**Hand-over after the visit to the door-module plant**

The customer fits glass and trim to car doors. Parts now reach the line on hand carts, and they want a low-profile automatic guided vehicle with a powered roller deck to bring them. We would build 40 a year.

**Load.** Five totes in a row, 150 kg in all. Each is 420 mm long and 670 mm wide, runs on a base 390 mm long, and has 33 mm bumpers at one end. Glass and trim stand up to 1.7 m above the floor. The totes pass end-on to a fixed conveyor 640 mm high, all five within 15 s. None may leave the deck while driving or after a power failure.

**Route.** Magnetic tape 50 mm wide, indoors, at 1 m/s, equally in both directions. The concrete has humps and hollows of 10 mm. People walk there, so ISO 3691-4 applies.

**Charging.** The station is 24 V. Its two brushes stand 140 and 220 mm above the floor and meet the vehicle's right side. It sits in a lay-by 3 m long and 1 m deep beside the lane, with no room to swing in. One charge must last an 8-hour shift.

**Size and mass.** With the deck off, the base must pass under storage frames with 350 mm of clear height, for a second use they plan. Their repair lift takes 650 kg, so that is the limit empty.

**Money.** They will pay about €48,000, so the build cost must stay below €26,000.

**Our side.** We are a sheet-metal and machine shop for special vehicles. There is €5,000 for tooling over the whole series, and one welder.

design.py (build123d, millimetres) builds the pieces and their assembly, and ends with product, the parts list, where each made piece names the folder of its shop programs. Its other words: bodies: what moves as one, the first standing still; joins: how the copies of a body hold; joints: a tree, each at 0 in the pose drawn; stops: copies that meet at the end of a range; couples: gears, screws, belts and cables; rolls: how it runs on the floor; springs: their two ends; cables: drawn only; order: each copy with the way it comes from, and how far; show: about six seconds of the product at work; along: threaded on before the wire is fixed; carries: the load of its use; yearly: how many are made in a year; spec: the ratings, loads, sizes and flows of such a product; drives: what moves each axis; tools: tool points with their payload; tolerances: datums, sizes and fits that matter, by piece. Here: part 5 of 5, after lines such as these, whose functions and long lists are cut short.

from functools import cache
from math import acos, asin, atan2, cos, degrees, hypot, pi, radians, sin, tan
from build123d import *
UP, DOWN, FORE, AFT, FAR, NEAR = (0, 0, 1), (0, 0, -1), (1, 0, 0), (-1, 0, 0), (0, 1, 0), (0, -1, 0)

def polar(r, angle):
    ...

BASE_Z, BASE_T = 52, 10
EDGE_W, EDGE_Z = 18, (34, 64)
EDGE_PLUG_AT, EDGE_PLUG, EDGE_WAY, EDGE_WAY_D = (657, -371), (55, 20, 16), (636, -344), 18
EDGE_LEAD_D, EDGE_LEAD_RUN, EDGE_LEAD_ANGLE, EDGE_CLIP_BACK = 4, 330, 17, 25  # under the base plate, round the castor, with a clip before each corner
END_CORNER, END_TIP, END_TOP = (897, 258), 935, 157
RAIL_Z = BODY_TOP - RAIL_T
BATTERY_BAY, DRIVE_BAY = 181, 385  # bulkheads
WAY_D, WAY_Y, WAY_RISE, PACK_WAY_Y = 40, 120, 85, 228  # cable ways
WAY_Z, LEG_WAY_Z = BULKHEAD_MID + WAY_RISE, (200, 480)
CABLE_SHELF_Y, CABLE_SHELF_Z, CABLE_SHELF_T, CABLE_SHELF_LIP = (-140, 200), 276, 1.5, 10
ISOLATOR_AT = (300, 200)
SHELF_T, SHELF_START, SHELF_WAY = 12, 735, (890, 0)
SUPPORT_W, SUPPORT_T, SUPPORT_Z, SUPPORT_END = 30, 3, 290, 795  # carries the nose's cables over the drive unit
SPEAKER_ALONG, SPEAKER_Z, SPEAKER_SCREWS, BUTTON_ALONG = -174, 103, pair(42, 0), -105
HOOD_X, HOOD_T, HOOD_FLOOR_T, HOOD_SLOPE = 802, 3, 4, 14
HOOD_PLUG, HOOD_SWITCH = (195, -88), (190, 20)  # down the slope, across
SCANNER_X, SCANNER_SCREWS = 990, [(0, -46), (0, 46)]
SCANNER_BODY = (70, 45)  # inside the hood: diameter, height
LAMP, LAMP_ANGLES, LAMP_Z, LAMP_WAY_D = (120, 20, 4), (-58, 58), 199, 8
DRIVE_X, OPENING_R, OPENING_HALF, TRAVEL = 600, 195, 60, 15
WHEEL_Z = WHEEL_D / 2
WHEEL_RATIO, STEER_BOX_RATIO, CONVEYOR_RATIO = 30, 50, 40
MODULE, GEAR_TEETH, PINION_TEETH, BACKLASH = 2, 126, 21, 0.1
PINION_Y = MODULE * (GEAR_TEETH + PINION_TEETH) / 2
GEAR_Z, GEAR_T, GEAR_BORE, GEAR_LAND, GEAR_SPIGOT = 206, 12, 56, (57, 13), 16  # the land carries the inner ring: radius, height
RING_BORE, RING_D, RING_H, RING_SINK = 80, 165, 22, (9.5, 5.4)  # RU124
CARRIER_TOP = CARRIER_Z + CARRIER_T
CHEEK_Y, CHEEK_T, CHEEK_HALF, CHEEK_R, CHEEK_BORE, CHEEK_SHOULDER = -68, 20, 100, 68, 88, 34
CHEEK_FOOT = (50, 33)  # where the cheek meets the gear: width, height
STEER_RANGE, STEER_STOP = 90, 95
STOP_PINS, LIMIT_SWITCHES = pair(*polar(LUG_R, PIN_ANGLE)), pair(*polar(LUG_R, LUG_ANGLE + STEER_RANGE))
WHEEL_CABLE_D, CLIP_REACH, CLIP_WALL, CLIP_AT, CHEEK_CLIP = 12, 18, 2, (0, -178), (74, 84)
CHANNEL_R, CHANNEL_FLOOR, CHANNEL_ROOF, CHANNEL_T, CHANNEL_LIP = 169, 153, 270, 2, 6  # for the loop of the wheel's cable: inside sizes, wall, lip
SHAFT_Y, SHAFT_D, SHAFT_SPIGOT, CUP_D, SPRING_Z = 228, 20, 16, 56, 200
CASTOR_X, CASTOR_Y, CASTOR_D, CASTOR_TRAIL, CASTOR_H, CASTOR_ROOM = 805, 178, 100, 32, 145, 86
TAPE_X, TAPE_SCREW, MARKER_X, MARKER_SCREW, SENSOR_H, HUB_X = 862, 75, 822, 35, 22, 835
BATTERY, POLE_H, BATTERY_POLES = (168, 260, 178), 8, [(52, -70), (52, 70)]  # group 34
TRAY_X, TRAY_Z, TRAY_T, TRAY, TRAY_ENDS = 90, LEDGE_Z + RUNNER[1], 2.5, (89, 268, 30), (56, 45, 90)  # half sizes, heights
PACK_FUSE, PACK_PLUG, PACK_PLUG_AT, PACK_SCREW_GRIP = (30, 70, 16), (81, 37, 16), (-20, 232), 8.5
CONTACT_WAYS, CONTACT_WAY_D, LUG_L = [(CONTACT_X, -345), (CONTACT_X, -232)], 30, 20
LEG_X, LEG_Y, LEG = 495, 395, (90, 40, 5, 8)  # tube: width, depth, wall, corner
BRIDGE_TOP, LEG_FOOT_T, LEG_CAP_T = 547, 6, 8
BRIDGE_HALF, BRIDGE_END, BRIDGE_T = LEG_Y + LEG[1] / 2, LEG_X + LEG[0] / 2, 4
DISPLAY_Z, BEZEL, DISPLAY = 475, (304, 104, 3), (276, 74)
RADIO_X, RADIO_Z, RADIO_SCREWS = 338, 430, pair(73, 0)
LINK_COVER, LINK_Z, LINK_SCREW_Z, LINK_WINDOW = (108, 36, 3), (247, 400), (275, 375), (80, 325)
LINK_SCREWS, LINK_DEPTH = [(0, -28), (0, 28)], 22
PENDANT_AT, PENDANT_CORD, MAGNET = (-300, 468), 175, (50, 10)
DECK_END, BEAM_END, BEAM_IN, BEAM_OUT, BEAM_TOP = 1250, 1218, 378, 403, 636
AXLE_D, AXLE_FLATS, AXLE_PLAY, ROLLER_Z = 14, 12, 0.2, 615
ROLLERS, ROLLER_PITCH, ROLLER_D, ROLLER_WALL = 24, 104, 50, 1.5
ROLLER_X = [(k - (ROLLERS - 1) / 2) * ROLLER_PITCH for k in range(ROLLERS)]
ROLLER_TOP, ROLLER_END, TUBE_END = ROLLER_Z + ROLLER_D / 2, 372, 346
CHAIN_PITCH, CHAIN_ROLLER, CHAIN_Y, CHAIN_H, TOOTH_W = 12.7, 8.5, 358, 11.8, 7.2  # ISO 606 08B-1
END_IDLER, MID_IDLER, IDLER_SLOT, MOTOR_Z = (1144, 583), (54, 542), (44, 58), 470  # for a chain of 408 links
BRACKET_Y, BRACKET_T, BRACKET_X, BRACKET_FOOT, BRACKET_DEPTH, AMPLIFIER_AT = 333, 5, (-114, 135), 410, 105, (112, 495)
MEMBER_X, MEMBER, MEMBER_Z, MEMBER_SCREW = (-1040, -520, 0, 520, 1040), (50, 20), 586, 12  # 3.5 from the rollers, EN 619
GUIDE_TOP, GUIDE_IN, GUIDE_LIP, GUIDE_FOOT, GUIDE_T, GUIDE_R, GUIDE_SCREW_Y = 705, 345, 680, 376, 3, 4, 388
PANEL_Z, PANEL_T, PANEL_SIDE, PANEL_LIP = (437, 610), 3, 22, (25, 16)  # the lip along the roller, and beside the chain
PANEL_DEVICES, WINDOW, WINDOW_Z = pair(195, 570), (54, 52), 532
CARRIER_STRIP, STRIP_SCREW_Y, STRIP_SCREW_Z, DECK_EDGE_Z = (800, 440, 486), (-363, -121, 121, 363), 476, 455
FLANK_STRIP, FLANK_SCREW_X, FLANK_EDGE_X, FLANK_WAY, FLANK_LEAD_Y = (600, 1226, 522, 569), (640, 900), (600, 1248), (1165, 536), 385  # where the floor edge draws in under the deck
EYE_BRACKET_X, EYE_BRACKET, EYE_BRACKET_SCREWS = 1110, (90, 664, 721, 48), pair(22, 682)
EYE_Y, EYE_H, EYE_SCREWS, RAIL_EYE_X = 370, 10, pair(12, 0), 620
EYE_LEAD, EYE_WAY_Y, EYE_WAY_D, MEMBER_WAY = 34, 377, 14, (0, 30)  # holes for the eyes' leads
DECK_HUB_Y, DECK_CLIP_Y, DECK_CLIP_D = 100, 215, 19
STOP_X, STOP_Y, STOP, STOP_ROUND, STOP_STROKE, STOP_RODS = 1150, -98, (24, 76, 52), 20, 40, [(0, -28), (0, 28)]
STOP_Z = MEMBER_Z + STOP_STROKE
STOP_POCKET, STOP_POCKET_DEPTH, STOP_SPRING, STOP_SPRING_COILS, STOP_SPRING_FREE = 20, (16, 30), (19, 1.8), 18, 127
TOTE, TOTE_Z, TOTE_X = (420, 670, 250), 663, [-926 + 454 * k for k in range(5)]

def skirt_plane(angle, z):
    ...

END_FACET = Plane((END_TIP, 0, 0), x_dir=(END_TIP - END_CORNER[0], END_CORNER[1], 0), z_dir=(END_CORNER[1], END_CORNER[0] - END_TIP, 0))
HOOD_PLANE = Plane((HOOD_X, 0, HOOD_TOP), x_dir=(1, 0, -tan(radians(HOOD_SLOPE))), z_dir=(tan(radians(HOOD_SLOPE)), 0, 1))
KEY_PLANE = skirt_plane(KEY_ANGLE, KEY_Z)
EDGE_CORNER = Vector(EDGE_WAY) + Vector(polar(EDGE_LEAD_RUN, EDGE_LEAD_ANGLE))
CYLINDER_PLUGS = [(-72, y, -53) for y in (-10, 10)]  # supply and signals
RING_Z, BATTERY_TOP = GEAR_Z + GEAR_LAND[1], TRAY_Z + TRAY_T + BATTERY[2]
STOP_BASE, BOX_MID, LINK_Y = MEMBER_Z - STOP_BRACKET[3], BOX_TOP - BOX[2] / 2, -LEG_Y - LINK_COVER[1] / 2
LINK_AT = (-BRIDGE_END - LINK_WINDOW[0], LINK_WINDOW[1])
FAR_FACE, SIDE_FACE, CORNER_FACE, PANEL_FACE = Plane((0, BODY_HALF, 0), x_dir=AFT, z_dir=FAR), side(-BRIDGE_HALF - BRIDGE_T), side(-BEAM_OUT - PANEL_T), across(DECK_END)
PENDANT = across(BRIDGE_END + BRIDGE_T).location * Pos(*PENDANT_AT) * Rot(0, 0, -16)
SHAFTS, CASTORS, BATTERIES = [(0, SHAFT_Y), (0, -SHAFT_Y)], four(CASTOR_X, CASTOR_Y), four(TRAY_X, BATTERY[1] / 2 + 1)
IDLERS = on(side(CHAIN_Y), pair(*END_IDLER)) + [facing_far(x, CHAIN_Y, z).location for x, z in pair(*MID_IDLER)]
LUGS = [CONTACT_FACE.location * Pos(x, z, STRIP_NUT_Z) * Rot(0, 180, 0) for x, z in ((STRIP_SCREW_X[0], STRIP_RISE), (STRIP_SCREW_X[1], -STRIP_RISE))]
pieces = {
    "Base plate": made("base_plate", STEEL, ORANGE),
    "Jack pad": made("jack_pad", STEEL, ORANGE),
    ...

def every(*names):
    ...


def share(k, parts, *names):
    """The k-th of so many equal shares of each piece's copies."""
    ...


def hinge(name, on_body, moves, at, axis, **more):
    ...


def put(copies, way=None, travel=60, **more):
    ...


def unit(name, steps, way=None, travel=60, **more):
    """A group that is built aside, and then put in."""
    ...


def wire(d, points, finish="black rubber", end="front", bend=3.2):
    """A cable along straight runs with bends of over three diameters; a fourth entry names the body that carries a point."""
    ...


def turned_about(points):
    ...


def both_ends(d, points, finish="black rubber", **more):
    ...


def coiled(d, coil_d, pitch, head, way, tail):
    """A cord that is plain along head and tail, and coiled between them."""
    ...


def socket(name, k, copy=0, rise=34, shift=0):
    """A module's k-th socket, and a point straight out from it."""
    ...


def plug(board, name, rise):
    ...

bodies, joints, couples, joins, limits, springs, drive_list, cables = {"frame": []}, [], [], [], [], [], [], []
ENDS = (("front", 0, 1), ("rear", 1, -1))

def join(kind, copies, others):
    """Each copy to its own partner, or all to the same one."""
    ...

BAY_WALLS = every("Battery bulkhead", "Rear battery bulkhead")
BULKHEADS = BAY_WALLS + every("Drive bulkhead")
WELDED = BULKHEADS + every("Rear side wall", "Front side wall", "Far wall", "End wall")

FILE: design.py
join("weld", WELDED + every("Contact housing", "Jack pad"), "Base plate-1")
for walls in (every("End wall"), every("Far wall"), every("Front side wall", "Rear side wall")):
    join("weld", every("Castor shelf"), walls)
for walls in (every("Far wall"), every("Front side wall", "Rear side wall")):
    join("weld", every("Drive bulkhead"), walls)
join("weld", BAY_WALLS, every("Front side wall", "Rear side wall"))
join("weld", BAY_WALLS, "Cable shelf-1")
for ends in (every("Drive bulkhead"), every("Castor shelf")):
    join("weld", every("Cable support"), ends)
for rail in every("Top rail"):
    join("weld", BULKHEADS, rail)
join("weld", every("Far wall"), "Top rail-1")
join("weld", every("Front side wall", "Rear side wall"), "Top rail-2")
order = [put("Base plate-1"), put(every("Jack pad"), DOWN), *[put(copy, UP, 300) for copy in WELDED], put(every("Castor shelf"), UP, 200), put(every("Cable shelf", "Cable support", "Top rail"), UP),
         *unit("housing", [put("Contact housing-1"), put(every("Housing nut"), FAR, 100)], UP, 300)]
join("press", every("Housing nut"), "Contact housing-1")
join("snap", every("Grommet"), ["Drive bulkhead-1"] * 3 + ["Drive bulkhead-2"] * 3 + ["Rear battery bulkhead-1", "Far wall-2", "Far wall-1"])
join("snap", every("Shelf grommet"), every("Castor shelf"))
join("snap", every("Contact grommet", "Edge grommet"), "Base plate-1")
order += [put(every("Grommet")[:3], FORE, 20), put(every("Grommet")[3:7], AFT, 20), put(every("Grommet")[7:], NEAR, 20),
          put(every("Shelf grommet", "Contact grommet", "Edge grommet"), UP, 30)]

for end, e, s in ENDS:
    def own(*names):
        return share(e, 2, *names)

    def way(x, y, z=0):
        return (s * x, s * y, z)

    carrier, fork, wheel, pinion = (f"{end} {part}" for part in ("carrier", "fork", "wheel", "pinion"))
    upper_clip, lower_clip = zip(own("Cable clip"), own("Clip screw"))
    bodies[carrier] = own("Carrier", "Slewing ring outer", "Outer ring screw", "Stop pin", "Limit switch", "Limit switch nut", "Gear guard", "Gear guard screw", "Spring cup", "Ball bush", "Bush spacer",
                          "Bush circlip", "Steering motor plate", "Motor post", "Post screw", "Steering gearbox", "Steering stator", "Steering encoder", "Steering motor screw") + list(upper_clip)
    bodies[fork] = own("Steering gear", "Slewing ring inner", "Inner ring screw", "Wheel cheek", "Cheek screw", "Cheek dowel", "Wheel sleeve", "Sleeve screw",
                       "Wheel bearing inner", "Circlip", "Wheel gearbox", "Wheel stator", "Wheel brake", "Wheel encoder", "Gearbox screw") + list(lower_clip)
    bodies[wheel] = own("Wheel hub", "Tyre", "Wheel bearing outer", "Drive pin", "Drive bush", "Drive disc", "Wheel output shaft", "Wheel key", "Hub washer", "Hub lock washer", "Hub screw")
    bodies[pinion] = own("Steering pinion", "Steering output shaft", "Steering key", "Steering lock washer", "Steering shaft screw") + [every("End washer")[e]]
    bodies[f"{end} wheel rotor"], bodies[f"{end} steering rotor"] = own("Wheel rotor"), own("Steering rotor")
    axis, motor = way(DRIVE_X, 0, WHEEL_Z), way(DRIVE_X, PINION_Y, GEAR_Z)
    joints += [{"name": f"{end} suspension", "type": "slide", "on": "frame", "moves": carrier, "at": list(way(DRIVE_X, SHAFT_Y, 110)), "axis": list(UP), "range": [-TRAVEL, TRAVEL]},
               hinge(f"{end} steering", carrier, fork, way(DRIVE_X, 0, RING_Z + RING_H / 2), UP, range=[-STEER_STOP, STEER_STOP]),
               hinge(f"{end} wheel", fork, wheel, axis, FAR),
               hinge(f"{end} wheel rotor", fork, f"{end} wheel rotor", way(DRIVE_X, -105, WHEEL_Z), FAR),
               hinge(f"{end} pinion", carrier, pinion, motor, UP),
               hinge(f"{end} steering rotor", carrier, f"{end} steering rotor", way(DRIVE_X, PINION_Y, 95), UP)]
    couples += [{"follows": f"{end} pinion", "drive": f"{end} steering", "ratio": -GEAR_TEETH / PINION_TEETH, "between": own("Steering pinion", "Steering gear")},
                {"follows": f"{end} steering rotor", "drive": f"{end} pinion", "ratio": STEER_BOX_RATIO, "between": own("Steering rotor", "Steering output shaft"), "unit": True},
                {"follows": f"{end} wheel rotor", "drive": f"{end} wheel", "ratio": WHEEL_RATIO, "between": own("Wheel rotor", "Wheel output shaft"), "unit": True}]
    limits += [{"joint": f"{end} suspension", "at": TRAVEL, "between": [own("Spring cup")[0], every("Top rail")[e]]},
               {"joint": f"{end} suspension", "at": -TRAVEL, "between": [own("Spring cup")[0], own("Shaft foot")[0]]},
               {"joint": f"{end} steering", "at": STEER_STOP, "between": [own("Cheek screw")[1], own("Stop pin")[1]]},
               {"joint": f"{end} steering", "at": -STEER_STOP, "between": [own("Cheek screw")[0], own("Stop pin")[0]]}]
    springs += [{"copy": copy, "from": [carrier, list(way(DRIVE_X, y, SPRING_Z))], "to": ["frame", list(way(DRIVE_X, y, RAIL_Z))]} for copy, (_, y) in zip(own("Suspension spring"), SHAFTS)]
    drive_list += [{"joint": f"{end} wheel", "by": own("Wheel stator", "Wheel rotor"), "rated": 25, "peak": 50, "speed": 570, "brake": True},
                   {"joint": f"{end} steering", "by": own("Steering stator", "Steering rotor"), "rated": 40, "peak": 70, "speed": 45}]
    for copies, others in (("Wheel bearing outer", "Wheel hub"), ("Drive pin", "Wheel hub"), ("Drive bush", "Drive disc"), ("Drive bush", "Drive pin"), ("Wheel key", "Wheel output shaft"),
                           ("Cheek dowel", "Wheel cheek"), ("Stop pin", "Carrier"), ("Spring cup", "Carrier"), ("Steering key", "Steering output shaft")):
        join("press", own(copies), own(others))
    join("snap", own("Circlip"), own("Wheel sleeve"))
    join("snap", own("Bush circlip"), own("Spring cup"))
    join("glue", own("Tyre"), own("Wheel hub"))  # a wheel maker casts and bonds the tyre on the hub

    outward, inward = way(0, 1), way(0, -1)
    bearings = list(zip(own("Wheel bearing inner"), own("Wheel bearing outer")))
    cups = [step for k in (0, 1) for step in unit(f"{end} cup {k + 1}", [put(own("Spring cup")[k]), put(own("Ball bush")[2 * k], DOWN, 140), put(own("Bush spacer")[k], DOWN, 100),
                                                                    put(own("Ball bush")[2 * k + 1], DOWN), put(own("Bush circlip")[k], DOWN, 20)], UP, 220)]
    order += unit(f"{end} drive", [
        put(own("Wheel sleeve")), put(own("Wheel cheek"), inward), put(own("Sleeve screw"), inward), put(lower_clip[0], inward), put(lower_clip[1], inward),
        put(own("Wheel gearbox", "Wheel output shaft", "Wheel stator", "Wheel rotor", "Wheel brake", "Wheel encoder"), inward, 140),
        put(own("Gearbox screw"), outward), put(own("Wheel key"), way(1, 0), 80),
        *unit(f"{end} hub", [put(own("Wheel hub")), put(own("Tyre"), inward, 100), put(list(bearings[0]), inward), put(list(bearings[1]), outward), put(own("Drive pin"), outward)], outward, 110),
        put(own("Circlip"), outward), *unit(f"{end} disc", [put(own("Drive disc")), put(own("Drive bush"), inward)], outward),
        put(own("Hub washer"), outward), put(own("Hub lock washer"), outward), put(own("Hub screw"), outward),
        put(own("Steering gear"), UP), put(own("Cheek screw"), UP), put(own("Cheek dowel"), UP),
        *unit(f"{end} sprung carrier", [
            put(own("Carrier")), put(own("Stop pin"), DOWN), put(own("Slewing ring inner", "Slewing ring outer"), DOWN), put(own("Outer ring screw"), DOWN),
            put(own("Gear guard"), DOWN), put(own("Gear guard screw"), DOWN), put(upper_clip[0], UP), put(upper_clip[1], UP),
            *cups, put(own("Limit switch"), UP), put(own("Limit switch nut"), UP)], UP, 200),
        put(own("Inner ring screw"), UP),
        *unit(f"{end} steering motor", [
            put(own("Steering gearbox", "Steering output shaft", "Steering stator", "Steering rotor", "Steering encoder")), put(own("Steering motor plate"), UP),
            put(own("Steering motor screw"), UP), put(own("Steering key"), inward), put(own("Steering pinion"), UP), put(every("End washer")[e], UP),
            put(own("Steering lock washer"), UP), put(own("Steering shaft screw"), UP), put(own("Motor post"), UP)], DOWN, 220),
        put(own("Post screw"), DOWN, 240), put(own("Suspension spring"), UP, 130)], DOWN, 300)
    for k in (0, 1):
        order += unit(f"{end} guide {k + 1}", [put(own("Shaft foot")[k]), put(own("Guide shaft")[k], UP), put(own("Shaft washer")[k], DOWN), put(own("Shaft screw")[k], DOWN)], DOWN, 320)
    order += [put(own("Draw bolt"), DOWN), put(own("Foot bolt"), DOWN), put(own("Tape sensor", "Marker sensor"), DOWN), put(own("Floor sensor screw"), DOWN),
              put(own("Edge lead clip"), DOWN), put(own("Edge lead screw"), DOWN), put(own("Sensor hub"), UP, 160), put(own("Sensor hub screw"), UP, 160)]

    # Nose and hood
    facet, key, slope = (way(*plane.z_dir) for plane in (END_FACET, KEY_PLANE, HOOD_PLANE))
    join("weld", own("Hood top", "Hood floor"), own("Hood skirt"))
    join("glue", own("Nose mat", "Edge plug"), "Base plate-1")
    join("glue", own("Floor edge"), "Base plate-1")  # its foot clips into a rail that is bonded on
    join("glue", own("Corner band"), own("End wall"))
    join("glue", own("Signal lamp"), own("Hood skirt"))
    order += [put(own("Nose mat"), way(1, 0), 260), put(own("Speaker"), facet, 240), put(own("Speaker screw"), facet, 240), put(every("Start button")[e], facet, 240),
              put(every("Button nut")[e], path=[list(way(*END_FACET.z_dir * -40)), list(way(-60, -70)), [0, 0, -100]])]
    order += unit(f"{end} hood", [
        put(own("Hood skirt")), put(own("Hood floor"), DOWN), put(own("Hood top"), UP, 100), put(own("Hood key switch"), key), put(own("Pendant socket", "Brake release button"), slope, 100),
        put(own("Hood nut")[0], way(*-KEY_PLANE.z_dir), 40), put(own("Hood nut")[1:], way(*-HOOD_PLANE.z_dir), 30), put(own("Obstacle sensor"), DOWN), put(own("Obstacle sensor screw"), DOWN, 80),
        *[put(lamp, way(*polar(1, angle))) for lamp, angle in zip(own("Signal lamp"), LAMP_ANGLES)]], way(1, 0), 400)
    order += [put(own("Hood screw"), UP, 170)]

    # Tote stop: the cylinder pulls it down, once the rollers have backed the totes off; without power the spring raises it
    stop = f"{end} stop"
    bodies[stop] = own("Stop block", "Shoulder screw", "Stop rod")
    joints += [{"name": stop, "type": "slide", "on": "frame", "moves": stop, "at": list(way(STOP_X, STOP_Y, MEMBER_Z)), "axis": list(UP), "range": [-STOP_STROKE, 0]}]
    limits += [{"joint": stop, "at": 0, "between": [own("Shoulder screw")[0], own("Stop sleeve")[0]]}, {"joint": stop, "at": -STOP_STROKE, "between": own("Stop block", "Stop bracket")}]
    springs += [{"copy": own("Stop spring")[0], "from": ["frame", list(way(STOP_X, STOP_Y, MEMBER_Z - STOP_POCKET_DEPTH[0]))], "to": [stop, list(way(STOP_X, STOP_Y, STOP_Z + STOP_POCKET_DEPTH[1]))]}]
    drive_list += [{"joint": stop, "by": own("Stop cylinder", "Stop rod"), "rated": 200, "peak": 200, "speed": 80}]
    join("press", own("Stop bush"), own("Stop sleeve"))
    join("press", own("Stop sleeve"), own("Stop bracket"))

for k, (x, y) in enumerate(CASTORS):
    swivel, wheel = f"castor {k + 1} swivel", f"castor {k + 1} wheel"
    bodies[swivel], bodies[wheel] = share(k, 4, "Castor fork"), share(k, 4, "Castor wheel")
    joints += [hinge(swivel, "frame", swivel, (x, y, 124), UP), hinge(wheel, swivel, wheel, (x - CASTOR_TRAIL, y, CASTOR_D / 2), FAR)]
    order += [put(share(k, 4, "Castor plate", "Castor fork", "Castor wheel"), DOWN, 160)]
order += [put(every("Castor bolt"), DOWN, 160)]

# Controls, batteries, contacts and covers
join("press", every("Standoff"), "Logic plate-1")
join("glue", every("Far band"), every("Far wall"))
joins += [["Side band-1", "Front side wall-1", "glue"], ["Side band-1", "Rear side wall-1", "glue"], ["Door band-1", "Battery door-1", "glue"]]
battery_packs = []
for k in (0, 1):  # a pack is lifted 3 mm over its stop screw
    battery_packs += unit(f"battery pack {k + 1}", [
        put(share(k, 2, "Battery tray")), put(share(k, 2, "Tray handle"), FAR), put(share(k, 2, "Handle screw"), NEAR), put(share(k, 2, "Battery"), UP, 100),
        put(share(k, 2, "Battery strap"), UP, 200), put(share(2 * k, 4, "Strap screw"), NEAR), put(share(2 * k + 1, 4, "Strap screw"), FAR),
        put(share(k, 2, "Pack fuse", "Pack plug"), UP), put(share(k, 2, "Pack screw"), UP)], path=[[0, 0, 3], [0, 720, 0]])
order += [put(every("Rubber mount"), UP, 260),
          *unit("logic", [put("Logic plate-1"), put(every("Standoff"), DOWN), put(share(0, 2, "Wheel amplifier", "Small amplifier") + every("Converter", "Safety relay", "Brake module"), UP, 130),
                          put(every("Logic module screw"), UP, 130), put("Controller board-1", UP, 130), put(every("Controller board screw"), UP, 130)], UP, 240),
          *unit("power", [put("Power plate-1"), put(share(1, 2, "Wheel amplifier", "Small amplifier") + every("Contactor", "Main fuse", "Logic fuse", "Bus bar", "Fuse block"), UP, 130),
                          put(every("Power module screw"), UP, 130)], UP, 240),
          put(every("Mount screw"), UP, 240), put(["Isolator-1", "Start button-3"], FAR, 240), put(every("Button nut")[2:], NEAR, 70),
          put(every("Tray runner"), FAR, 720), put(every("Runner screw", "Tray stop screw"), UP), put("Floor edge-1", FORE, 1200), put("Floor edge-2", AFT, 1200), *battery_packs,
          *unit("door", [put("Battery door-1"), put("Door band-1", FAR)], FAR, 180), put(every("Door screw"), FAR, 180), put(every("Tray screw"), UP, 240),
          put("Side band-1", UP, 260), put(every("Far band"), FAR, 180),
          put(["Corner band-1", "Corner band-4"], NEAR, 200), put(["Corner band-2", "Corner band-3"], FAR, 200),
          *unit("contacts", [put("Contact block-1"), put(every("Contact strip"), NEAR), put(every("Strip screw"), NEAR),
                             put(every("Strip sleeve"), FAR), put(every("Strip washer"), FAR), put(every("Strip nut"), FAR)], NEAR),
          put(every("Cable lug"), FAR, 40), put(every("Lug washer"), FAR, 40), put(every("Lug nut"), FAR, 40),
          put(every("Contact block screw"), NEAR), put("Contact cover-1", FAR, 40), put(share(0, 2, "Contact cover screw"), FORE, 30), put(share(1, 2, "Contact cover screw"), AFT, 30),
          put(every("Tread plate", "Edge plug"), UP), put(every("Tread screw"), UP, 220), put("Top cover-1", UP), put(every("Cover screw"), UP)]

# Bridge
join("weld", every("Leg foot"), every("Leg"))
join("weld", every("Leg cap"), every("Leg"))
join("snap", every("Leg grommet"), ["Leg-3", "Leg-4"] * 2)
join("glue", every("Display window", "Function keypad", "Number keypad"), "Display-1")
joins += [["Pendant magnet-1", "Cross plate-1", "magnet"], ["Pendant magnet-1", "Pendant-1", "glue"]]
for k in range(4):
    order += unit(f"leg {k + 1}", [put(share(k, 4, "Leg")), put(share(k, 4, "Leg foot"), DOWN), put(share(k, 4, "Leg cap"), UP)], UP, 300)
order += [put(every("Leg bolt"), UP, 280), put(every("Leg grommet"), NEAR, 20),
          *unit("panel", [put("Panel side plate-1"), put(every("Display", "Display window", "Function keypad", "Number keypad"), FAR), put("Display bezel-1", NEAR),
                          put(every("Bezel screw"), NEAR), put(every("Radio", "Melody unit"), FAR), put(every("Radio screw"), NEAR)], NEAR, 80),
          put("Far side plate-1", FAR), put(share(0, 2, "Side plate screw"), NEAR), put(share(1, 2, "Side plate screw"), FAR),
          put("Cross plate-1", FORE), put("Cross plate-2", AFT), put(share(0, 2, "Cross plate screw"), FORE), put(share(1, 2, "Cross plate screw"), AFT),
          put(every("Rubbing pad"), NEAR), put(every("Pad screw"), NEAR)]

# Deck: one chain turns all rollers
bodies["conveyor"] = every("Drive sprocket", "Conveyor output shaft", "Conveyor key", "Conveyor lock washer", "Conveyor shaft screw") + ["End washer-3"]
bodies["conveyor rotor"] = every("Conveyor rotor")

joints += [hinge("conveyor", "frame", "conveyor", (0, CHAIN_Y, MOTOR_Z), FAR, after={"front stop": -STOP_STROKE, "rear stop": -STOP_STROKE}),
           hinge("conveyor rotor", "frame", "conveyor rotor", (0, BRACKET_Y - 95, MOTOR_Z), FAR)]
couples += [{"follows": "conveyor rotor", "drive": "conveyor", "ratio": CONVEYOR_RATIO, "between": every("Conveyor rotor", "Conveyor output shaft"), "unit": True}]
drive_list += [{"joint": "conveyor", "by": every("Conveyor stator", "Conveyor rotor"), "rated": 6, "peak": 12, "speed": 450, "brake": True}]
join("press", every("Conveyor key"), "Conveyor output shaft-1")
join("press", every("Rail nut"), every("Guide rail")[::-1])
join("press", every("Edge carrier nut"), every("End panel"))
join("snap", every("Rail plug"), every("Guide rail"))
join("snap", every("Rail grommet"), "Guide rail-2")
deck = [put(every("Cross member")), put("Deck beam-1", FAR), put("Deck beam-2", NEAR), put(share(0, 2, "Member screw"), NEAR), put(share(1, 2, "Member screw"), FAR),
        put(every("Tote eye")[:5], UP), put(every("Tote eye screw")[:10], UP), put(every("Deck hub", "Deck fuse block"), DOWN), put(every("Deck hub screw"), DOWN),
        put(every("Deck clip"), DOWN), put(every("Deck clip screw"), DOWN)]
for k, x in enumerate(ROLLER_X):
    name = f"roller {k + 1}"
    shell, sprocket, axle = share(k, ROLLERS, "Roller tube", "Roller sprocket", "Roller axle")
    bodies[name] = [shell, sprocket]
    joints += [hinge(name, "frame", name, (x, 0, ROLLER_Z), FAR)]
    couples += [{"follows": name, "drive": "conveyor", "between": [sprocket, "Drive sprocket-1"], "belt": "Chain-1"}]
    deck += [put([shell, sprocket, axle], UP)]
idlers = []
for k, place in enumerate(IDLERS):
    name = f"idler {k + 1}"
    idler, inner, outer, stand = share(k, 4, "Idler", "Idler bearing inner", "Idler bearing outer", "Idler stand")
    bodies[name], face, back = [idler, outer], (FAR if k > 1 else NEAR), (NEAR if k > 1 else FAR)
    idlers += [unit(f"{name} unit", [put(idler), put([inner, outer], face), put(stand, back)], FAR if k > 1 else DOWN, 80)]
    joins += [[outer, idler, "press"]]
    joints += [hinge(name, "frame", name, place.position, FAR)]
    couples += [{"follows": name, "drive": "conveyor", "between": [idler, "Drive sprocket-1"], "belt": "Chain-1", **({"crossed": True} if k > 1 else {})}]
deck += [put(share(0, 2, "Axle bolt"), NEAR), put(share(1, 2, "Axle bolt"), FAR),
         *idlers[0], *idlers[1], put(every("End idler screw"), NEAR, 50),
         *unit("conveyor drive", [
             put("Motor bracket-1"), put(every("Conveyor gearbox", "Conveyor output shaft", "Conveyor stator", "Conveyor rotor", "Conveyor brake", "Conveyor encoder"), NEAR, 100),
             put(every("Conveyor motor screw"), FAR), put("Conveyor key-1", FORE, 160), put("Drive sprocket-1", FAR), put("End washer-3", FAR), put("Conveyor lock washer-1", FAR),
             put("Conveyor shaft screw-1", FAR), *idlers[2], *idlers[3], put(every("Middle idler screw"), FAR), put(every("Idler washer"), NEAR, 120), put(every("Idler nut"), NEAR, 120),
             put("Conveyor amplifier-1", NEAR, 180), put(every("Conveyor amplifier screw"), NEAR, 180)], DOWN, 100),
         put(every("Motor bracket screw"), DOWN, 30), put("Chain-1", in_place="threaded"),
         put(every("Chain guard"), DOWN), put(every("Chain guard screw"), DOWN), put("Drive guard-1", DOWN, 140), put(every("Drive guard screw"), FAR),
         *unit("far rail", [put("Guide rail-1"), put(share(1, 2, "Rail nut"), NEAR, 20),
                            *unit("keeper", [put("Chain keeper-1"), put(every("Keeper sleeve"), UP), put("Sprocket guard-1", UP, 90)], FORE, 2500)], UP, 90),
         put(every("Keeper screw"), UP, 90), *unit("near rail", [put("Guide rail-2"), put(share(0, 2, "Rail nut"), FAR, 20), put(every("Rail grommet"), UP, 20)], UP),
         put(every("Rail screw"), UP, 90), put(every("Rail plug"), UP), put(every("Lead tray"), DOWN), put(every("Lead tray screw"), DOWN),
         put(every("Tote eye")[5:], UP), put(every("Tote eye screw")[10:], UP),
         *unit("deck box unit", [put("Deck box-1"), put("Deck board-1", FAR, 90), put(every("Deck board screw"), FAR, 90), put("Deck box lid-1", FAR), put(every("Lid screw"), FAR),
                                 put(every("Box spacer"), UP), put("Box hanger-1", UP), put(every("Box screw"), UP)], DOWN, 150), put(every("Hanger screw"), DOWN, 150)]
for end, e, s in ENDS:
    def own(*names):
        return share(e, 2, *names)

    out, back = (s, 0, 0), (-s, 0, 0)
    join("weld", own("Corner plate", "End cap"), own("End panel"))
    join("glue", own("Deck edge"), own("Edge carrier"))  # its foot clips into a rail that is bonded on
    deck += [*unit(f"{end} stop unit", [put(own("Stop bracket")), put(own("Stop sleeve"), DOWN), put(own("Stop bush")[0::2], DOWN), put(own("Stop bush")[1::2], UP),
                                        put(own("Stop cylinder", "Stop rod"), DOWN, 160), put(own("Cylinder screw"), UP), put(own("Stop spring"), UP, 100), put(own("Stop block"), UP),
                                        put(own("Shoulder screw"), DOWN, 180), put(own("Stop shroud"), UP, 100), put(own("Shroud screw"), UP)], DOWN, 160),
             put(own("Stop bracket screw"), DOWN, 120),
             *unit(f"{end} end box", [put(own("End panel")), put(own("Edge carrier nut"), back), put(own("Corner plate"), back), put(own("End cap"), UP), put(own("Stop button disc"), out),
                                      put(own("Stop button", "Deck key switch"), out), put(own("Panel nut"), back),
                                      put(own("Docking link"), back), put(own("Docking link screw"), out), put(own("Edge carrier"), out),
                                      put(own("Edge carrier screw"), out), put(own("Deck edge"), out)], out, 200)]
for k in range(4):
    deck += unit(f"end eye {k + 1}", [put(share(k, 4, "Eye bracket")), put(every("Reflector", "End eye")[k], DOWN), put(share(k, 4, "End eye screw"), DOWN),
                                      put(share(k, 4, "End eye nut"), UP)], UP, 70)
join("glue", every("Flank edge"), every("Flank carrier"))
deck += [put(share(k, 2, "Flank spacer"), way) for k, way in enumerate((NEAR, FAR))]
for k, out in enumerate((NEAR, FAR, FAR, NEAR)):
    deck += unit(f"flank edge {k + 1}", [put(share(k, 4, "Flank carrier")), put(share(k, 4, "Flank edge"), out)], out)
deck += [put(share(k, 2, "Lower corner screw", "Upper corner screw", "Eye bracket screw"), way) for k, way in enumerate((NEAR, FAR))]
order += [*unit("deck", deck, UP, 200), *[put(share(k, 2, "Deck bolt"), path=[[0, 0, -210], [0, y, 0]]) for k, y in enumerate((-100, 100))],
          *unit("charger link unit", [put("Link cover-1"), put("Charger link-1", FAR), put(every("Charger link screw"), FAR)], NEAR), put(every("Link cover screw"), AFT, 130),
          *unit("hand pendant", [put(every("Pendant", "Pendant keys")), put("Pendant magnet-1", AFT)], FORE, 80)]

STANDING = ("Front door glass", "Rear door glass", "Belt moulding", "Pillar trim", "Glass run", "Division bar")
for k, x in enumerate(TOTE_X):
    name, count = f"tote {k + 1}", len(TOTE_X)
    box, dunnage = share(k, count, "Tote", "Tote skid", "Tote bumper"), share(k, count, "Dunnage")
    bodies[name] = box + dunnage + share(k, count, *STANDING)
    joints += [{"name": name, "type": "slide", "on": "frame", "moves": name, "at": [x, 0, ROLLER_TOP], "axis": list(FORE), "range": [0, DECK_END + TOTE[0] - x], "loose": True,
                "after": {"front stop": -STOP_STROKE, **{f"tote {j + 1}": DECK_END + TOTE[0] + (j - k) * 500 - TOTE_X[j] for j in range(k + 1, count)}}}]
    join("rests", dunnage, box[0])
    join("rests", share(k, count, *STANDING), dunnage)
    order += unit(f"{name} load", [put(box), put(dunnage, UP, 260), put(share(k, count, *STANDING), UP, 520)], UP, 100)

# Supply rails
#   Battery, 24 V 120 Ah: two packs in parallel, each of two batteries with a 50 A fuse between them and a plug behind the door;
#       then isolator and 63 A main fuse; 10 mm2. Minus goes to the bus bar and is kept off the chassis.
#   Drives, 24 V 63 A: behind contactors 1 and 2 in series, which the safety relay drops and watches by their mirror contacts; 10 mm2 to each wheel amplifier and to the
#       fuse block. From there 10 A and 2.5 mm2 to each steering amplifier, and 20 A and 4 mm2 to the screw terminals of the deck fuse block,
#       which gives 15 A and 2.5 mm2 to the conveyor amplifier and 3 A to each stop cylinder: 14 A at the peak, and none of it through a board.
#   Logic, 24 V 4 A: from the isolator's side of the main fuse to the logic fuse, a block of its own; its 7.5 A way feeds the converter,
#       and that the safety relay, controller J1 and deck board J1, with 0.75 mm2 each. 5 V is made on each board.
#   Brake release, 24 V 2 A: the logic fuse's 5 A way feeds the brake module. Both brake coils are looped through its relays; while a
#       release button is held, they take the coils off the amplifiers and put them on this rail, whatever the stop chain or the controller does.
#       The safety relay reads the buttons, and keeps the drives off meanwhile.
#   Wheel brakes: each amplifier's brake output passes two contacts of the safety relay in series before it reaches the module's changeover,
#       so a stop breaks the coils even while the rolling motors keep the amplifiers alive.
#   Charge, 29 V 30 A: copper strips, contactor 3 (controller J8), main fuse; 10 mm2.
# Motors, brakes and sensors
#   Wheel motors (21 A, 42 A peak), their brakes and encoders: wheel amplifiers, one hybrid cable each, clamped at both ends of a loop in the gear guard's channel.
#   Steering and conveyor motors (5 A, 10 A peak), encoders and the conveyor's brake: small amplifiers, one hybrid cable each.
#   All amplifiers are on CAN: controller J9 at the front and J8 at the rear, deck board J3 on the deck.
#   Limit switches, tape and marker sensors, sounder, signal lamps, start button, key switch, pendant: sensor hubs, controller J5 and J6.
#   Display, radio, melody unit and charger link: controller J4, up the front far leg.
#   The stop cylinders' commands and end signals, eyes, docking links and deck key switches: deck hubs, deck board J5 and J6.
#       The controller enables the wheel amplifiers only while both stops signal that they are up.
# What opens the safety relay, and so cuts the drives and drops the brakes
#   Stop buttons, deck edges and floor edges: two channels through hubs and boards (controller J2, J3, J5 and J6). The flank edges are looped into the deck edges.
#   The scanners: two OSSD outputs each, on a cable of their own. From 1 m/s and loaded, the vehicle runs on 0.18 m until the brakes bite
#       and then 0.39 m at 800 kg, so the field reaches 0.7 m beyond the deck edge. In marked docking zones the relay selects a field of 0.1 m, over the same cable.
#   The speed monitor, on the wheel and steering encoders: 1 m/s ahead or astern, and 0.05 m/s sideways or on the short field. The scanners don't see the flanks, which have
#       only the sensing edges, so the vehicle moves sideways only in marked docking zones and with its sounders on (ISO 3691-4).
#   The controller's RUN pulses (J3), when they fail.
# Cables that run together are tied every 200 mm; the ties and the covered lugs on poles and terminals are not drawn
RED, GREY, YELLOW, LOGIC_BAY, POWER_BAY = "red rubber", "grey rubber", "yellow rubber", 0, 1
LOOP_Z, LOOP_R = CARRIER_TOP + CLIP_WALL + WHEEL_CABLE_D / 2, -CLIP_AT[1] - CLIP_REACH
LOOP_HIGH, LOOP_LOW = CHANNEL_ROOF - WHEEL_CABLE_D / 2 - 0.5, CHANNEL_FLOOR + WHEEL_CABLE_D / 2 + 0.5
TRUNK_Y, TRUNK_Z = DECK_CLIP_Y - CLIP_REACH, MEMBER_Z - CLIP_WALL - DECK_CLIP_D / 2
SHELF_LEVEL = CABLE_SHELF_Z + CABLE_SHELF_T + 4
EDGE_LEAD_Z = BASE_Z - CLIP_WALL - EDGE_LEAD_D / 2


def to_socket(name, k, copy=0, rise=34, shift=0):
    return socket(name, k, copy, rise, shift)[::-1]


def over_bay(y):
    """Across the battery bay on the cable shelf, from the rear to the front."""
    return [(-BATTERY_BAY - 34, y, SHELF_LEVEL), (BATTERY_BAY + 34, y, SHELF_LEVEL)]


def to_nose(y, d):
    """From a control bay through the middle grommet, and over the drive unit on the cable support."""
    x, z = DRIVE_BAY + 40, SUPPORT_Z + SUPPORT_T + d / 2
    return [(DRIVE_BAY - 35, y, WAY_Z), (x, y, WAY_Z), (x + z - WAY_Z, y, z), (SUPPORT_END - 7, y, z)]


def up_the_leg(x):
    low, high = LEG_WAY_Z
    return [(x, 175, low), (x, LEG_Y + 9, low), (x, LEG_Y + 9, high), (x, 325, high)]


def to_hub(k, *points, rise=26):
    return [*points, *to_socket("Sensor hub", k, 0, rise)]


def to_deck_hub(copy, k, *points, rise=22):
    return [*points, *to_socket("Deck hub", k, copy, rise)]


def trunk(start, end, y, rise=0):
    """Along the deck, through the clips under the cross members."""
    return [(start, y, TRUNK_Z + rise), (end, y, TRUNK_Z + rise)]


def behind_face(plane, x, y, *depths):
    return [tuple(plane.from_local_coords((x, y, -depth))) for depth in depths]


def riser(x, y, top):
    """Up through the hole in the castor shelf."""
    return [(SHELF_WAY[0] + x, y, 108), (SHELF_WAY[0] + x, y, top)]


def round_axis(angles, z, body):
    """Corners of the loop that rolls in the gear guard's channel."""
    return [(DRIVE_X + x, y, z, body) for x, y in (polar(LOOP_R + 2, angle) for angle in angles)]


# Battery packs
POLE_X, (FUSE_POLE, END_POLE), LINK_LEVEL = BATTERY_POLES[0][0], [BATTERY[1] / 2 + 1 + y for _, y in BATTERY_POLES], BATTERY_TOP + POLE_H + 4
PLUS_Y, MINUS_Y = PACK_PLUG_AT[1] - 8, PACK_PLUG_AT[1] + 8
for x in (-TRAY_X, TRAY_X):
    pole, mouth = x + POLE_X, x + PACK_PLUG_AT[0] + PACK_PLUG[0] / 2
    for s in (-1, 1):
        wire(8, [(pole, s * FUSE_POLE, LINK_LEVEL), (x, s * FUSE_POLE, LINK_LEVEL), (x, s * PACK_FUSE[1] / 2, LINK_LEVEL)])
    wire(8, [(pole, END_POLE, LINK_LEVEL), (pole - 8, PLUS_Y, LINK_LEVEL), (mouth, PLUS_Y, LINK_LEVEL)], RED)
    wire(8, [(pole, -END_POLE, LINK_LEVEL), (pole + 22, 30 - END_POLE, LINK_LEVEL), (pole + 22, MINUS_Y, LINK_LEVEL), (mouth, MINUS_Y, LINK_LEVEL)])
REAR_PLUG, FRONT_PLUG = (x + PACK_PLUG_AT[0] - PACK_PLUG[0] / 2 for x in (-TRAY_X, TRAY_X))
x, z = -ISOLATOR_AT[0], ISOLATOR_AT[1]
wire(8, [(REAR_PLUG, PLUS_Y, LINK_LEVEL), (-215, PLUS_Y, LINK_LEVEL), (-245, 234, z), (x + 10.5, 234, z)], RED)
wire(8, [(REAR_PLUG, MINUS_Y, LINK_LEVEL), (-165, MINUS_Y, LINK_LEVEL), (-222, 232, LINK_LEVEL), (-232, 190, 215), *to_socket("Bus bar", 0, 0, 60)])
wire(8, [(FRONT_PLUG, PLUS_Y, LINK_LEVEL), (15, PLUS_Y, LINK_LEVEL), (-20, 212, SHELF_LEVEL), (-70, 180, SHELF_LEVEL), (-240, 180, SHELF_LEVEL), (x, 234, 260), (x, 234, z + 10.5)], RED)
wire(8, [(FRONT_PLUG, MINUS_Y, LINK_LEVEL), (15, MINUS_Y, LINK_LEVEL), (-20, 226, SHELF_LEVEL), (-75, 190, SHELF_LEVEL), (-215, 190, SHELF_LEVEL), *to_socket("Bus bar", 1, 0, 110)])

# Drive rail
wire(8, [(x - 10.5, 234, z), (-360, 234, z), (-360, 130, 185), *to_socket("Main fuse", 3, 0, 65)], RED)
wire(8, socket("Main fuse", 0, 0, 72) + to_socket("Contactor", 3, 0, 74), RED)
wire(8, socket("Contactor", 0, 0, 30) + to_socket("Contactor", 3, 1, 30), RED)
wire(8, socket("Contactor", 0, 1, 30, -4) + to_socket("Wheel amplifier", 2, POWER_BAY), RED)
wire(8, socket("Bus bar", 4, 0, 152) + to_socket("Wheel amplifier", 3, POWER_BAY, 58))
wire(8, [*socket("Contactor", 0, 1, 40, 4), *over_bay(114), *to_socket("Wheel amplifier", 2, LOGIC_BAY, 62)], RED)
wire(8, [*socket("Bus bar", 2, 0, 155), *over_bay(134), *to_socket("Wheel amplifier", 3, LOGIC_BAY, 78)])
wire(8, socket("Contactor", 0, 1, 36) + to_socket("Fuse block", 2, 0, 48), RED)
wire(8, socket("Bus bar", 5, 0, 34) + to_socket("Fuse block", 1, 0, 26))
wire(7, socket("Fuse block", 3, 0, 90) + to_socket("Small amplifier", 0, POWER_BAY, 76))
wire(7, [*socket("Fuse block", 0, 0, 70), *over_bay(122), *to_socket("Small amplifier", 0, LOGIC_BAY, 25)])

# Charging
(x, outer), (_, inner) = CONTACT_WAYS
upper, lower = (tuple((lug * Pos(0, -LUG_L, 4)).position) for lug in LUGS)
wire(8, [upper, (*upper[:2], 170), (x - 14, -390, 112), (x - 5, outer, 86), (x - 5, outer, 36), (x - 5, inner, 36), (x - 5, inner, 215), (-356, -170, 225),
         *to_socket("Contactor", 3, 2, 66)], RED)
wire(8, [lower, (*lower[:2], 100), (x + 5, outer, 83), (x + 5, outer, 36), (x + 5, inner, 36), (x + 5, inner, 240), (-370, -100, 240), (-370, 60, 200), *to_socket("Bus bar", 6, 0, 50)])
wire(8, socket("Contactor", 0, 2, 38) + to_socket("Main fuse", 1, 0, 92), RED)

# Logic supply, brake release and signals
wire(8, socket("Main fuse", 2, 0, 26) + to_socket("Logic fuse", 0, 0, 30), RED)
wire(6, socket("Bus bar", 3, 0, 30) + to_socket("Logic fuse", 3, 0, 22))
wire(6, [*socket("Logic fuse", 1, 0, 61), *over_bay(60), *to_socket("Converter", 0, 0, 110)])
wire(5, [*socket("Logic fuse", 2, 0, 110), *over_bay(-26), *to_socket("Brake module", 0, 0, 46)])
wire(5, socket("Converter", 1, 0, 110) + to_socket("Safety relay", 6, 0, 56), GREY)
wire(5, socket("Converter", 2, 0, 72) + plug("Controller board", "J1", 105)[::-1], GREY)
wire(5, plug("Controller board", "J3", 105) + to_socket("Safety relay", 2, 0, 22), GREY)
wire(5, plug("Controller board", "J9", 118) + to_socket("Small amplifier", 2, LOGIC_BAY, 53), GREY)
wire(5, [*socket("Safety relay", 8, 0, 46), (ISOLATOR_AT[0], 180, 239), (ISOLATOR_AT[0], 205, ISOLATOR_AT[1]), (ISOLATOR_AT[0], 241, ISOLATOR_AT[1])], GREY)
wire(6, [*socket("Safety relay", 0, 0, 96), *over_bay(-20)[::-1], *to_socket("Contactor", 2, 0, 25)], GREY)
wire(5, socket("Contactor", 1, 0, 18) + to_socket("Contactor", 1, 1, 18), GREY)
wire(5, [*socket("Safety relay", 5, 0, 27), *over_bay(23)[::-1], *to_socket("Contactor", 2, 1, 21)], GREY)
wire(6, [*plug("Controller board", "J8", 164), *over_bay(-85)[::-1], *to_socket("Small amplifier", 2, POWER_BAY, 86)], GREY)
wire(5, socket("Small amplifier", 2, POWER_BAY, 18, -4) + to_socket("Contactor", 2, 2), GREY)
wire(5, socket("Safety relay", 7, 0, 78) + to_socket("Wheel amplifier", 4, LOGIC_BAY, 50), YELLOW)
wire(5, [*socket("Safety relay", 1, 0, 78, 4), *over_bay(-70)[::-1], *to_socket("Wheel amplifier", 4, POWER_BAY, 100)], YELLOW)
wire(5, socket("Brake module", 2, 0, 94) + [(220, 0, 223)] + to_socket("Wheel amplifier", 1, LOGIC_BAY, 24))
wire(5, [*socket("Brake module", 1, 0, 110), *over_bay(-130)[::-1], *to_socket("Wheel amplifier", 1, POWER_BAY, 50)])
wire(6, socket("Brake module", 5, 0, 62) + [(370, -59, 221)] + to_socket("Safety relay", 4, 0, 23), YELLOW)
for d, finish, front, rear, lane, nose in (
        (8, GREY, plug("Controller board", "J5", 80), plug("Controller board", "J6", 105), -5, to_hub(9, *to_nose(0, 8), rise=76)),
        (6, YELLOW, socket("Safety relay", 9, 0, 76), socket("Safety relay", 3, 0, 72), 10,
         [*to_nose(-9, 6), (SCANNER_X - 20, -10, 228), (SCANNER_X - 20, -10, END_TOP + SCANNER_BODY[1])]),
        (4, GREY, socket("Brake module", 4, 0, 104), socket("Brake module", 3, 0, 94), -110, [*to_nose(9, 4), (930, 25, 222), *behind_face(HOOD_PLANE, *HOOD_SWITCH, 38, 19)])):
    wire(d, front + nose, finish)
    wire(d, rear + over_bay(lane)[::-1] + turned_about(nose), finish)

# Drive units and noses, alike at both ends
both_ends(5, socket("Wheel amplifier", 0, LOGIC_BAY, 18) + to_socket("Small amplifier", 1, LOGIC_BAY, 48), GREY)
x, y, z = DRIVE_X + CHEEK_CLIP[0], CHEEK_Y + CHEEK_T - CHEEK_FOOT[0] - CLIP_WALL - WHEEL_CABLE_D / 2, WHEEL_Z + CHEEK_CLIP[1] - CLIP_REACH
both_ends(WHEEL_CABLE_D, [*socket("Wheel amplifier", 5, LOGIC_BAY, 60), (320, -WAY_Y, WAY_Z - 9), (450, -WAY_Y, WAY_Z - 9), (520, -LOOP_R, LOOP_Z, "carrier"),
                          *round_axis((-79, -64), LOOP_Z, "carrier"), *round_axis((-54, -34, -12, 10), LOOP_HIGH, "carrier"), *round_axis((10, -14), LOOP_LOW, "fork"),
                          (x + 56, y, z, "fork"), (x - 18, y, z, "fork"), (x - 46, -113, 149, "fork"), (DRIVE_X + 14, -113, 149, "fork")], "orange rubber", bend=3.6)
both_ends(3, [(DRIVE_X - 6, -128, 146, "fork"), (DRIVE_X - 6, -153, 146, "fork"), (DRIVE_X - 6, -153, 135.5, "fork")])
both_ends(3, [(DRIVE_X + 6, -128, 146, "fork"), (DRIVE_X + 6, -173, 146, "fork"), (DRIVE_X + 6, -173, 119, "fork")], GREY)
both_ends(9, [*socket("Small amplifier", 3, LOGIC_BAY, 24), (350, WAY_Y - 7, WAY_Z - 6), (440, WAY_Y - 7, WAY_Z - 6), (440, 150, 130), (500, 186, 85, "carrier"), (DRIVE_X - 14, 186, 85, "carrier")], "orange rubber")
both_ends(3, [(DRIVE_X, 186, 70, "carrier"), (DRIVE_X, 186, 51, "carrier"), (DRIVE_X, PINION_Y + 20, 51, "carrier")], GREY)
for k, (x, y) in enumerate(LIMIT_SWITCHES):
    both_ends(3, to_hub(10 + k, (DRIVE_X + x, y, 268, "carrier"), (DRIVE_X + x, y, 281, "carrier"), (690, 55 + 20 * k, 281, "carrier"), (778, 45 + 15 * k, 277, "carrier"), rise=40), GREY)
both_ends(4, to_hub(1, (TAPE_X, 0, BASE_Z), (TAPE_X, 0, 84), *riser(-6, -3, 204), rise=17), GREY)
both_ends(4, to_hub(2, (MARKER_X, 0, BASE_Z), (MARKER_X, 0, 94), *riser(-6, 5, 204), rise=17), GREY)
both_ends(EDGE_LEAD_D, to_hub(3, (642, -365.6, 74), (*EDGE_WAY, 74), (*EDGE_WAY, 46), *[(EDGE_CORNER.X, y, EDGE_LEAD_Z) for y in (EDGE_CORNER.Y, 0)],
                              (905, 0, EDGE_LEAD_Z), (905, 0, 90), *riser(6, 9, 204), rise=17))
both_ends(3, [(683, -362, 74), (695, -358, 75), (712, -374, 75), (712, -374, EDGE_Z[1])])
both_ends(4, to_hub(0, *behind_face(END_FACET, SPEAKER_ALONG, SPEAKER_Z + 8, 12, 38), *riser(-6, -11, 204), rise=17))
both_ends(4, to_hub(5, *behind_face(END_FACET, BUTTON_ALONG, SPEAKER_Z, 34, 56), *riser(4, -10, 213)), GREY)
both_ends(4, to_hub(6, *behind_face(KEY_PLANE, 0, 0, 32, 70), (920, 34, 213)), GREY)
both_ends(5, to_hub(4, *behind_face(HOOD_PLANE, *HOOD_PLUG, 9, 36)), GREY)
for k, angle in zip((8, 7), LAMP_ANGLES):
    both_ends(4, to_hub(k, *behind_face(skirt_plane(angle, LAMP_Z), 0, 0, 2 * HOOD_T, 50)), GREY)

# Bridge
BACK = -BRIDGE_HALF + 32
wire(8, [*plug("Controller board", "J4", 110), (368, 0, 206), (362, 70, WAY_Z + 6), (350, WAY_Y + 8, WAY_Z + 6), (LEG_X - 30, WAY_Y + 8, WAY_Z + 6), *up_the_leg(LEG_X + 3)[:-1],
         (LEG_X + 3, -330, LEG_WAY_Z[1]), (0, -330, DISPLAY_Z), (0, BACK, DISPLAY_Z)], GREY)
for s in (-1, 1):
    wire(5, [(s * 110, BACK, DISPLAY_Z - 20), (s * 110, -350, DISPLAY_Z - 20), (s * RADIO_X, -350, RADIO_Z), (s * RADIO_X, BACK + 4, RADIO_Z)], GREY)
wire(5, [(-80, BACK, DISPLAY_Z), (-80, -340, DISPLAY_Z), (-420, -340, DISPLAY_Z), (-500, -360, 385), (LINK_AT[0], -360, 385), (LINK_AT[0], -360, LINK_AT[1]),
         (LINK_AT[0], LINK_Y + LINK_COVER[2] + LINK_DEPTH, LINK_AT[1])], GREY)
COIL_WAY = [(670, -36, 322), (735, -44, 322), (800, -30, 322), (865, -28, 307), (945, -2, 292), (1005, 66, 284)]
cables += [coiled(4, 15, 7, [(PENDANT * Pos(PENDANT_CORD + x, 0, 36)).position for x in (0, 30)], COIL_WAY,
                  [(1030, 60, 300), (1030, -10, 335), *behind_face(HOOD_PLANE, *HOOD_PLUG, -90, -HOOD_T - 48)])]

# Deck
wire(10, [*socket("Fuse block", 4, 0, 110), (-345, WAY_Y + 6, WAY_Z + 6), (-420, WAY_Y + 6, WAY_Z + 6), (-440, 160, 230), *up_the_leg(-LEG_X - 4.2), *to_socket("Deck fuse block", 0, 0, 68)])
wire(8, [*plug("Controller board", "J2", 144), *over_bay(51)[::-1], (-335, WAY_Y - 6, WAY_Z + 6), (-435, WAY_Y - 6, WAY_Z + 6), (-460, 175, 255), *up_the_leg(-LEG_X + 5.2),
         *trunk(-430, -630, TRUNK_Y + 5), (-836, 95, 562), (-836, -120, 562), *plug("Deck board", "J2", 154)[::-1]], GREY)
wire(5, [*socket("Converter", 3, 0, 64), (350, WAY_Y - 3, WAY_Z + 9), (LEG_X - 40, WAY_Y - 3, WAY_Z + 9), *up_the_leg(LEG_X - 5),
         *trunk(400, -640, TRUNK_Y - 4, 4), (-864, 100, 560), (-864, -150, 552), *plug("Deck board", "J1", 148)[::-1]], GREY)
wire(8, [*socket("Deck fuse block", 1, 0, 38), *trunk(-380, 40, TRUNK_Y + 5), (60, 130, 562), *to_socket("Conveyor amplifier", 3, 0, 142)])
SUPPLY, SIGNALS = ([(STOP_X + x - reach, STOP_Y + y, STOP_BASE + z) for reach in (0, 40)] for x, y, z in CYLINDER_PLUGS)
wire(6, [*socket("Deck fuse block", 3, 0, 24), *trunk(-300, 860, TRUNK_Y - 4, -4), (960, 0, 530), *SUPPLY[::-1]])
wire(6, [*socket("Deck fuse block", 2, 0, 55), (-440, 150, 520), *trunk(-450, -660, TRUNK_Y - 4, -4), *turned_about(SUPPLY)[::-1]])
wire(6, [*plug("Deck board", "J3", 100), *trunk(-700, 150, -TRUNK_Y - 4.2), (150, 150, 520), *to_socket("Conveyor amplifier", 2, 0, 60)], GREY)
wire(9, [*socket("Conveyor amplifier", 1, 0, 105), (0, 140, 509), (0, 213, 509)], "orange rubber")
wire(3, [(-9, 213, 508), (-9, 188, 508), (-9, 188, 496.5)])
wire(3, [(9, 213, 508), (9, 168, 508), (9, 168, 488)], GREY)
wire(8, to_deck_hub(0, 4, *plug("Deck board", "J6", 110), rise=45), GREY)
wire(8, to_deck_hub(1, 3, *plug("Deck board", "J5", 125), *trunk(-640, 70, 4.2 - TRUNK_Y), (70, 20, 520), rise=40), GREY)
wire(8, to_deck_hub(2, 4, *socket("Deck hub", 0, 1, 30), (70, 125, 526), *trunk(260, 880, TRUNK_Y + 5), rise=45), GREY)
both_ends(5, to_deck_hub(2, 6, *SIGNALS, rise=43), GREY)
both_ends(5, to_deck_hub(2, 3, *behind_face(PANEL_FACE, *PANEL_DEVICES[0], 42, 75), (1085, -190, 540), (1050, -150, 534)), YELLOW)
both_ends(4, to_deck_hub(2, 0, *behind_face(PANEL_FACE, *PANEL_DEVICES[1], 32, 70), (1120, 160, 534)), GREY)
both_ends(5, to_deck_hub(2, 2, *behind_face(PANEL_FACE, 0, WINDOW_Z, 37, 90)), GREY)
both_ends(4, to_deck_hub(2, 1, *behind_face(PANEL_FACE, 0, DECK_EDGE_Z, -PANEL_T, 40), (1120, 90, 520), rise=31), YELLOW)
for s in (-1, 1):  # from each flank edge into the deck edge
    (x, z), y = FLANK_WAY, s * FLANK_LEAD_Y
    both_ends(3, [(x, s * (BEAM_OUT + 2 * PANEL_T), z), (x, y, z), (DECK_END - 35, y, DECK_EDGE_Z), (DECK_END + PANEL_T, y, DECK_EDGE_Z)], YELLOW)
for s, copy in ((-1, 0), (1, 2)):
    x, z, low = s * (EYE_BRACKET_X + EYE_LEAD + 1), EYE_BRACKET[2] - GUIDE_T - EYE_H / 2, BRIDGE_TOP + 1.5
    wire(3, to_deck_hub(copy, 5, (s * (EYE_BRACKET_X + 16), -EYE_WAY_Y, z), (x, -EYE_WAY_Y, z), (x, -EYE_WAY_Y, 690), (x, -EYE_Y, 660), (x, -EYE_Y, low),
                        (s * 1000, -EYE_Y, low), (s * 1000, s * 110, 540), rise=16), GREY)
    x, z = s * (RAIL_EYE_X + EYE_LEAD + 1), GUIDE_TOP + EYE_H / 2
    wire(3, to_deck_hub(1, 4 - 2 * s, (s * (RAIL_EYE_X + 16), -EYE_WAY_Y, z), (x, -EYE_WAY_Y, z), (x, -EYE_WAY_Y, 685), (s * 630, -EYE_Y, 650), (s * 630, -EYE_Y, 570),
                        (s * 120, -330, 570), (s * 40, 90, 540), rise=16), GREY)
for x, copy, k in zip(MEMBER_X, (0, 1, 1, 1, 2), (7, 5, 7, 1, 7)):
    y, z = MEMBER_WAY[1] * (-1 if x == MEMBER_X[0] else 1), MEMBER_Z + MEMBER[1] + EYE_H / 2
    wire(3, to_deck_hub(copy, k, (x, y * 16 / MEMBER_WAY[1], z), (x, y, z), *([(x, y, 570), (x / 5, 110, 544)] if k != 7 else [(x, y, 544)]), rise=12), GREY)

product = {
    "name": "Low-profile guided vehicle with roller deck",
    "yearly": 40,
    "pieces": pieces,
    "bodies": bodies,
    "joins": joins,
    "joints": joints,
    "stops": limits,
    "couples": couples,
    "springs": springs,
    "drives": drive_list,
    "tools": [{"on": "Cross member-3", "at": [0, 0, ROLLER_TOP], "payload_kg": 150}],
    "rolls": {"along": list(FORE), "wheels": [["front wheel", "Tyre-1"], ["rear wheel", "Tyre-2"], *[[f"castor {k} wheel", f"Castor wheel-{k}"] for k in range(1, 5)]]},
    "cables": cables,
    "order": order,
    "tolerances": {"together": [["Steering gear", "Wheel cheek"]]},
    "carries": [{"on": [f"Roller tube-{k}" for k in range(2, ROLLERS)], "newtons": 1500}],
    "spec": {"grams": 500000, "volts": 24, "run_hours": 8},
    "show": [{"light": True, "seconds": 0.3},
             {"move": {"front steering": 60, "rear steering": -60}, "seconds": 1.3},
             {"move": {"front steering": 0, "rear steering": 0}, "seconds": 1.3},
             {"move": {"roll": 800}, "seconds": 1.5},
             {"move": {"front stop": -STOP_STROKE, "rear stop": -STOP_STROKE}, "seconds": 0.5},
             {"move": {"conveyor": 400, **{f"tote {k + 1}": round(radians(400) * ROLLER_D / 2) for k in range(len(TOTE_X))}}, "seconds": 1.4, "steady": True}],
}
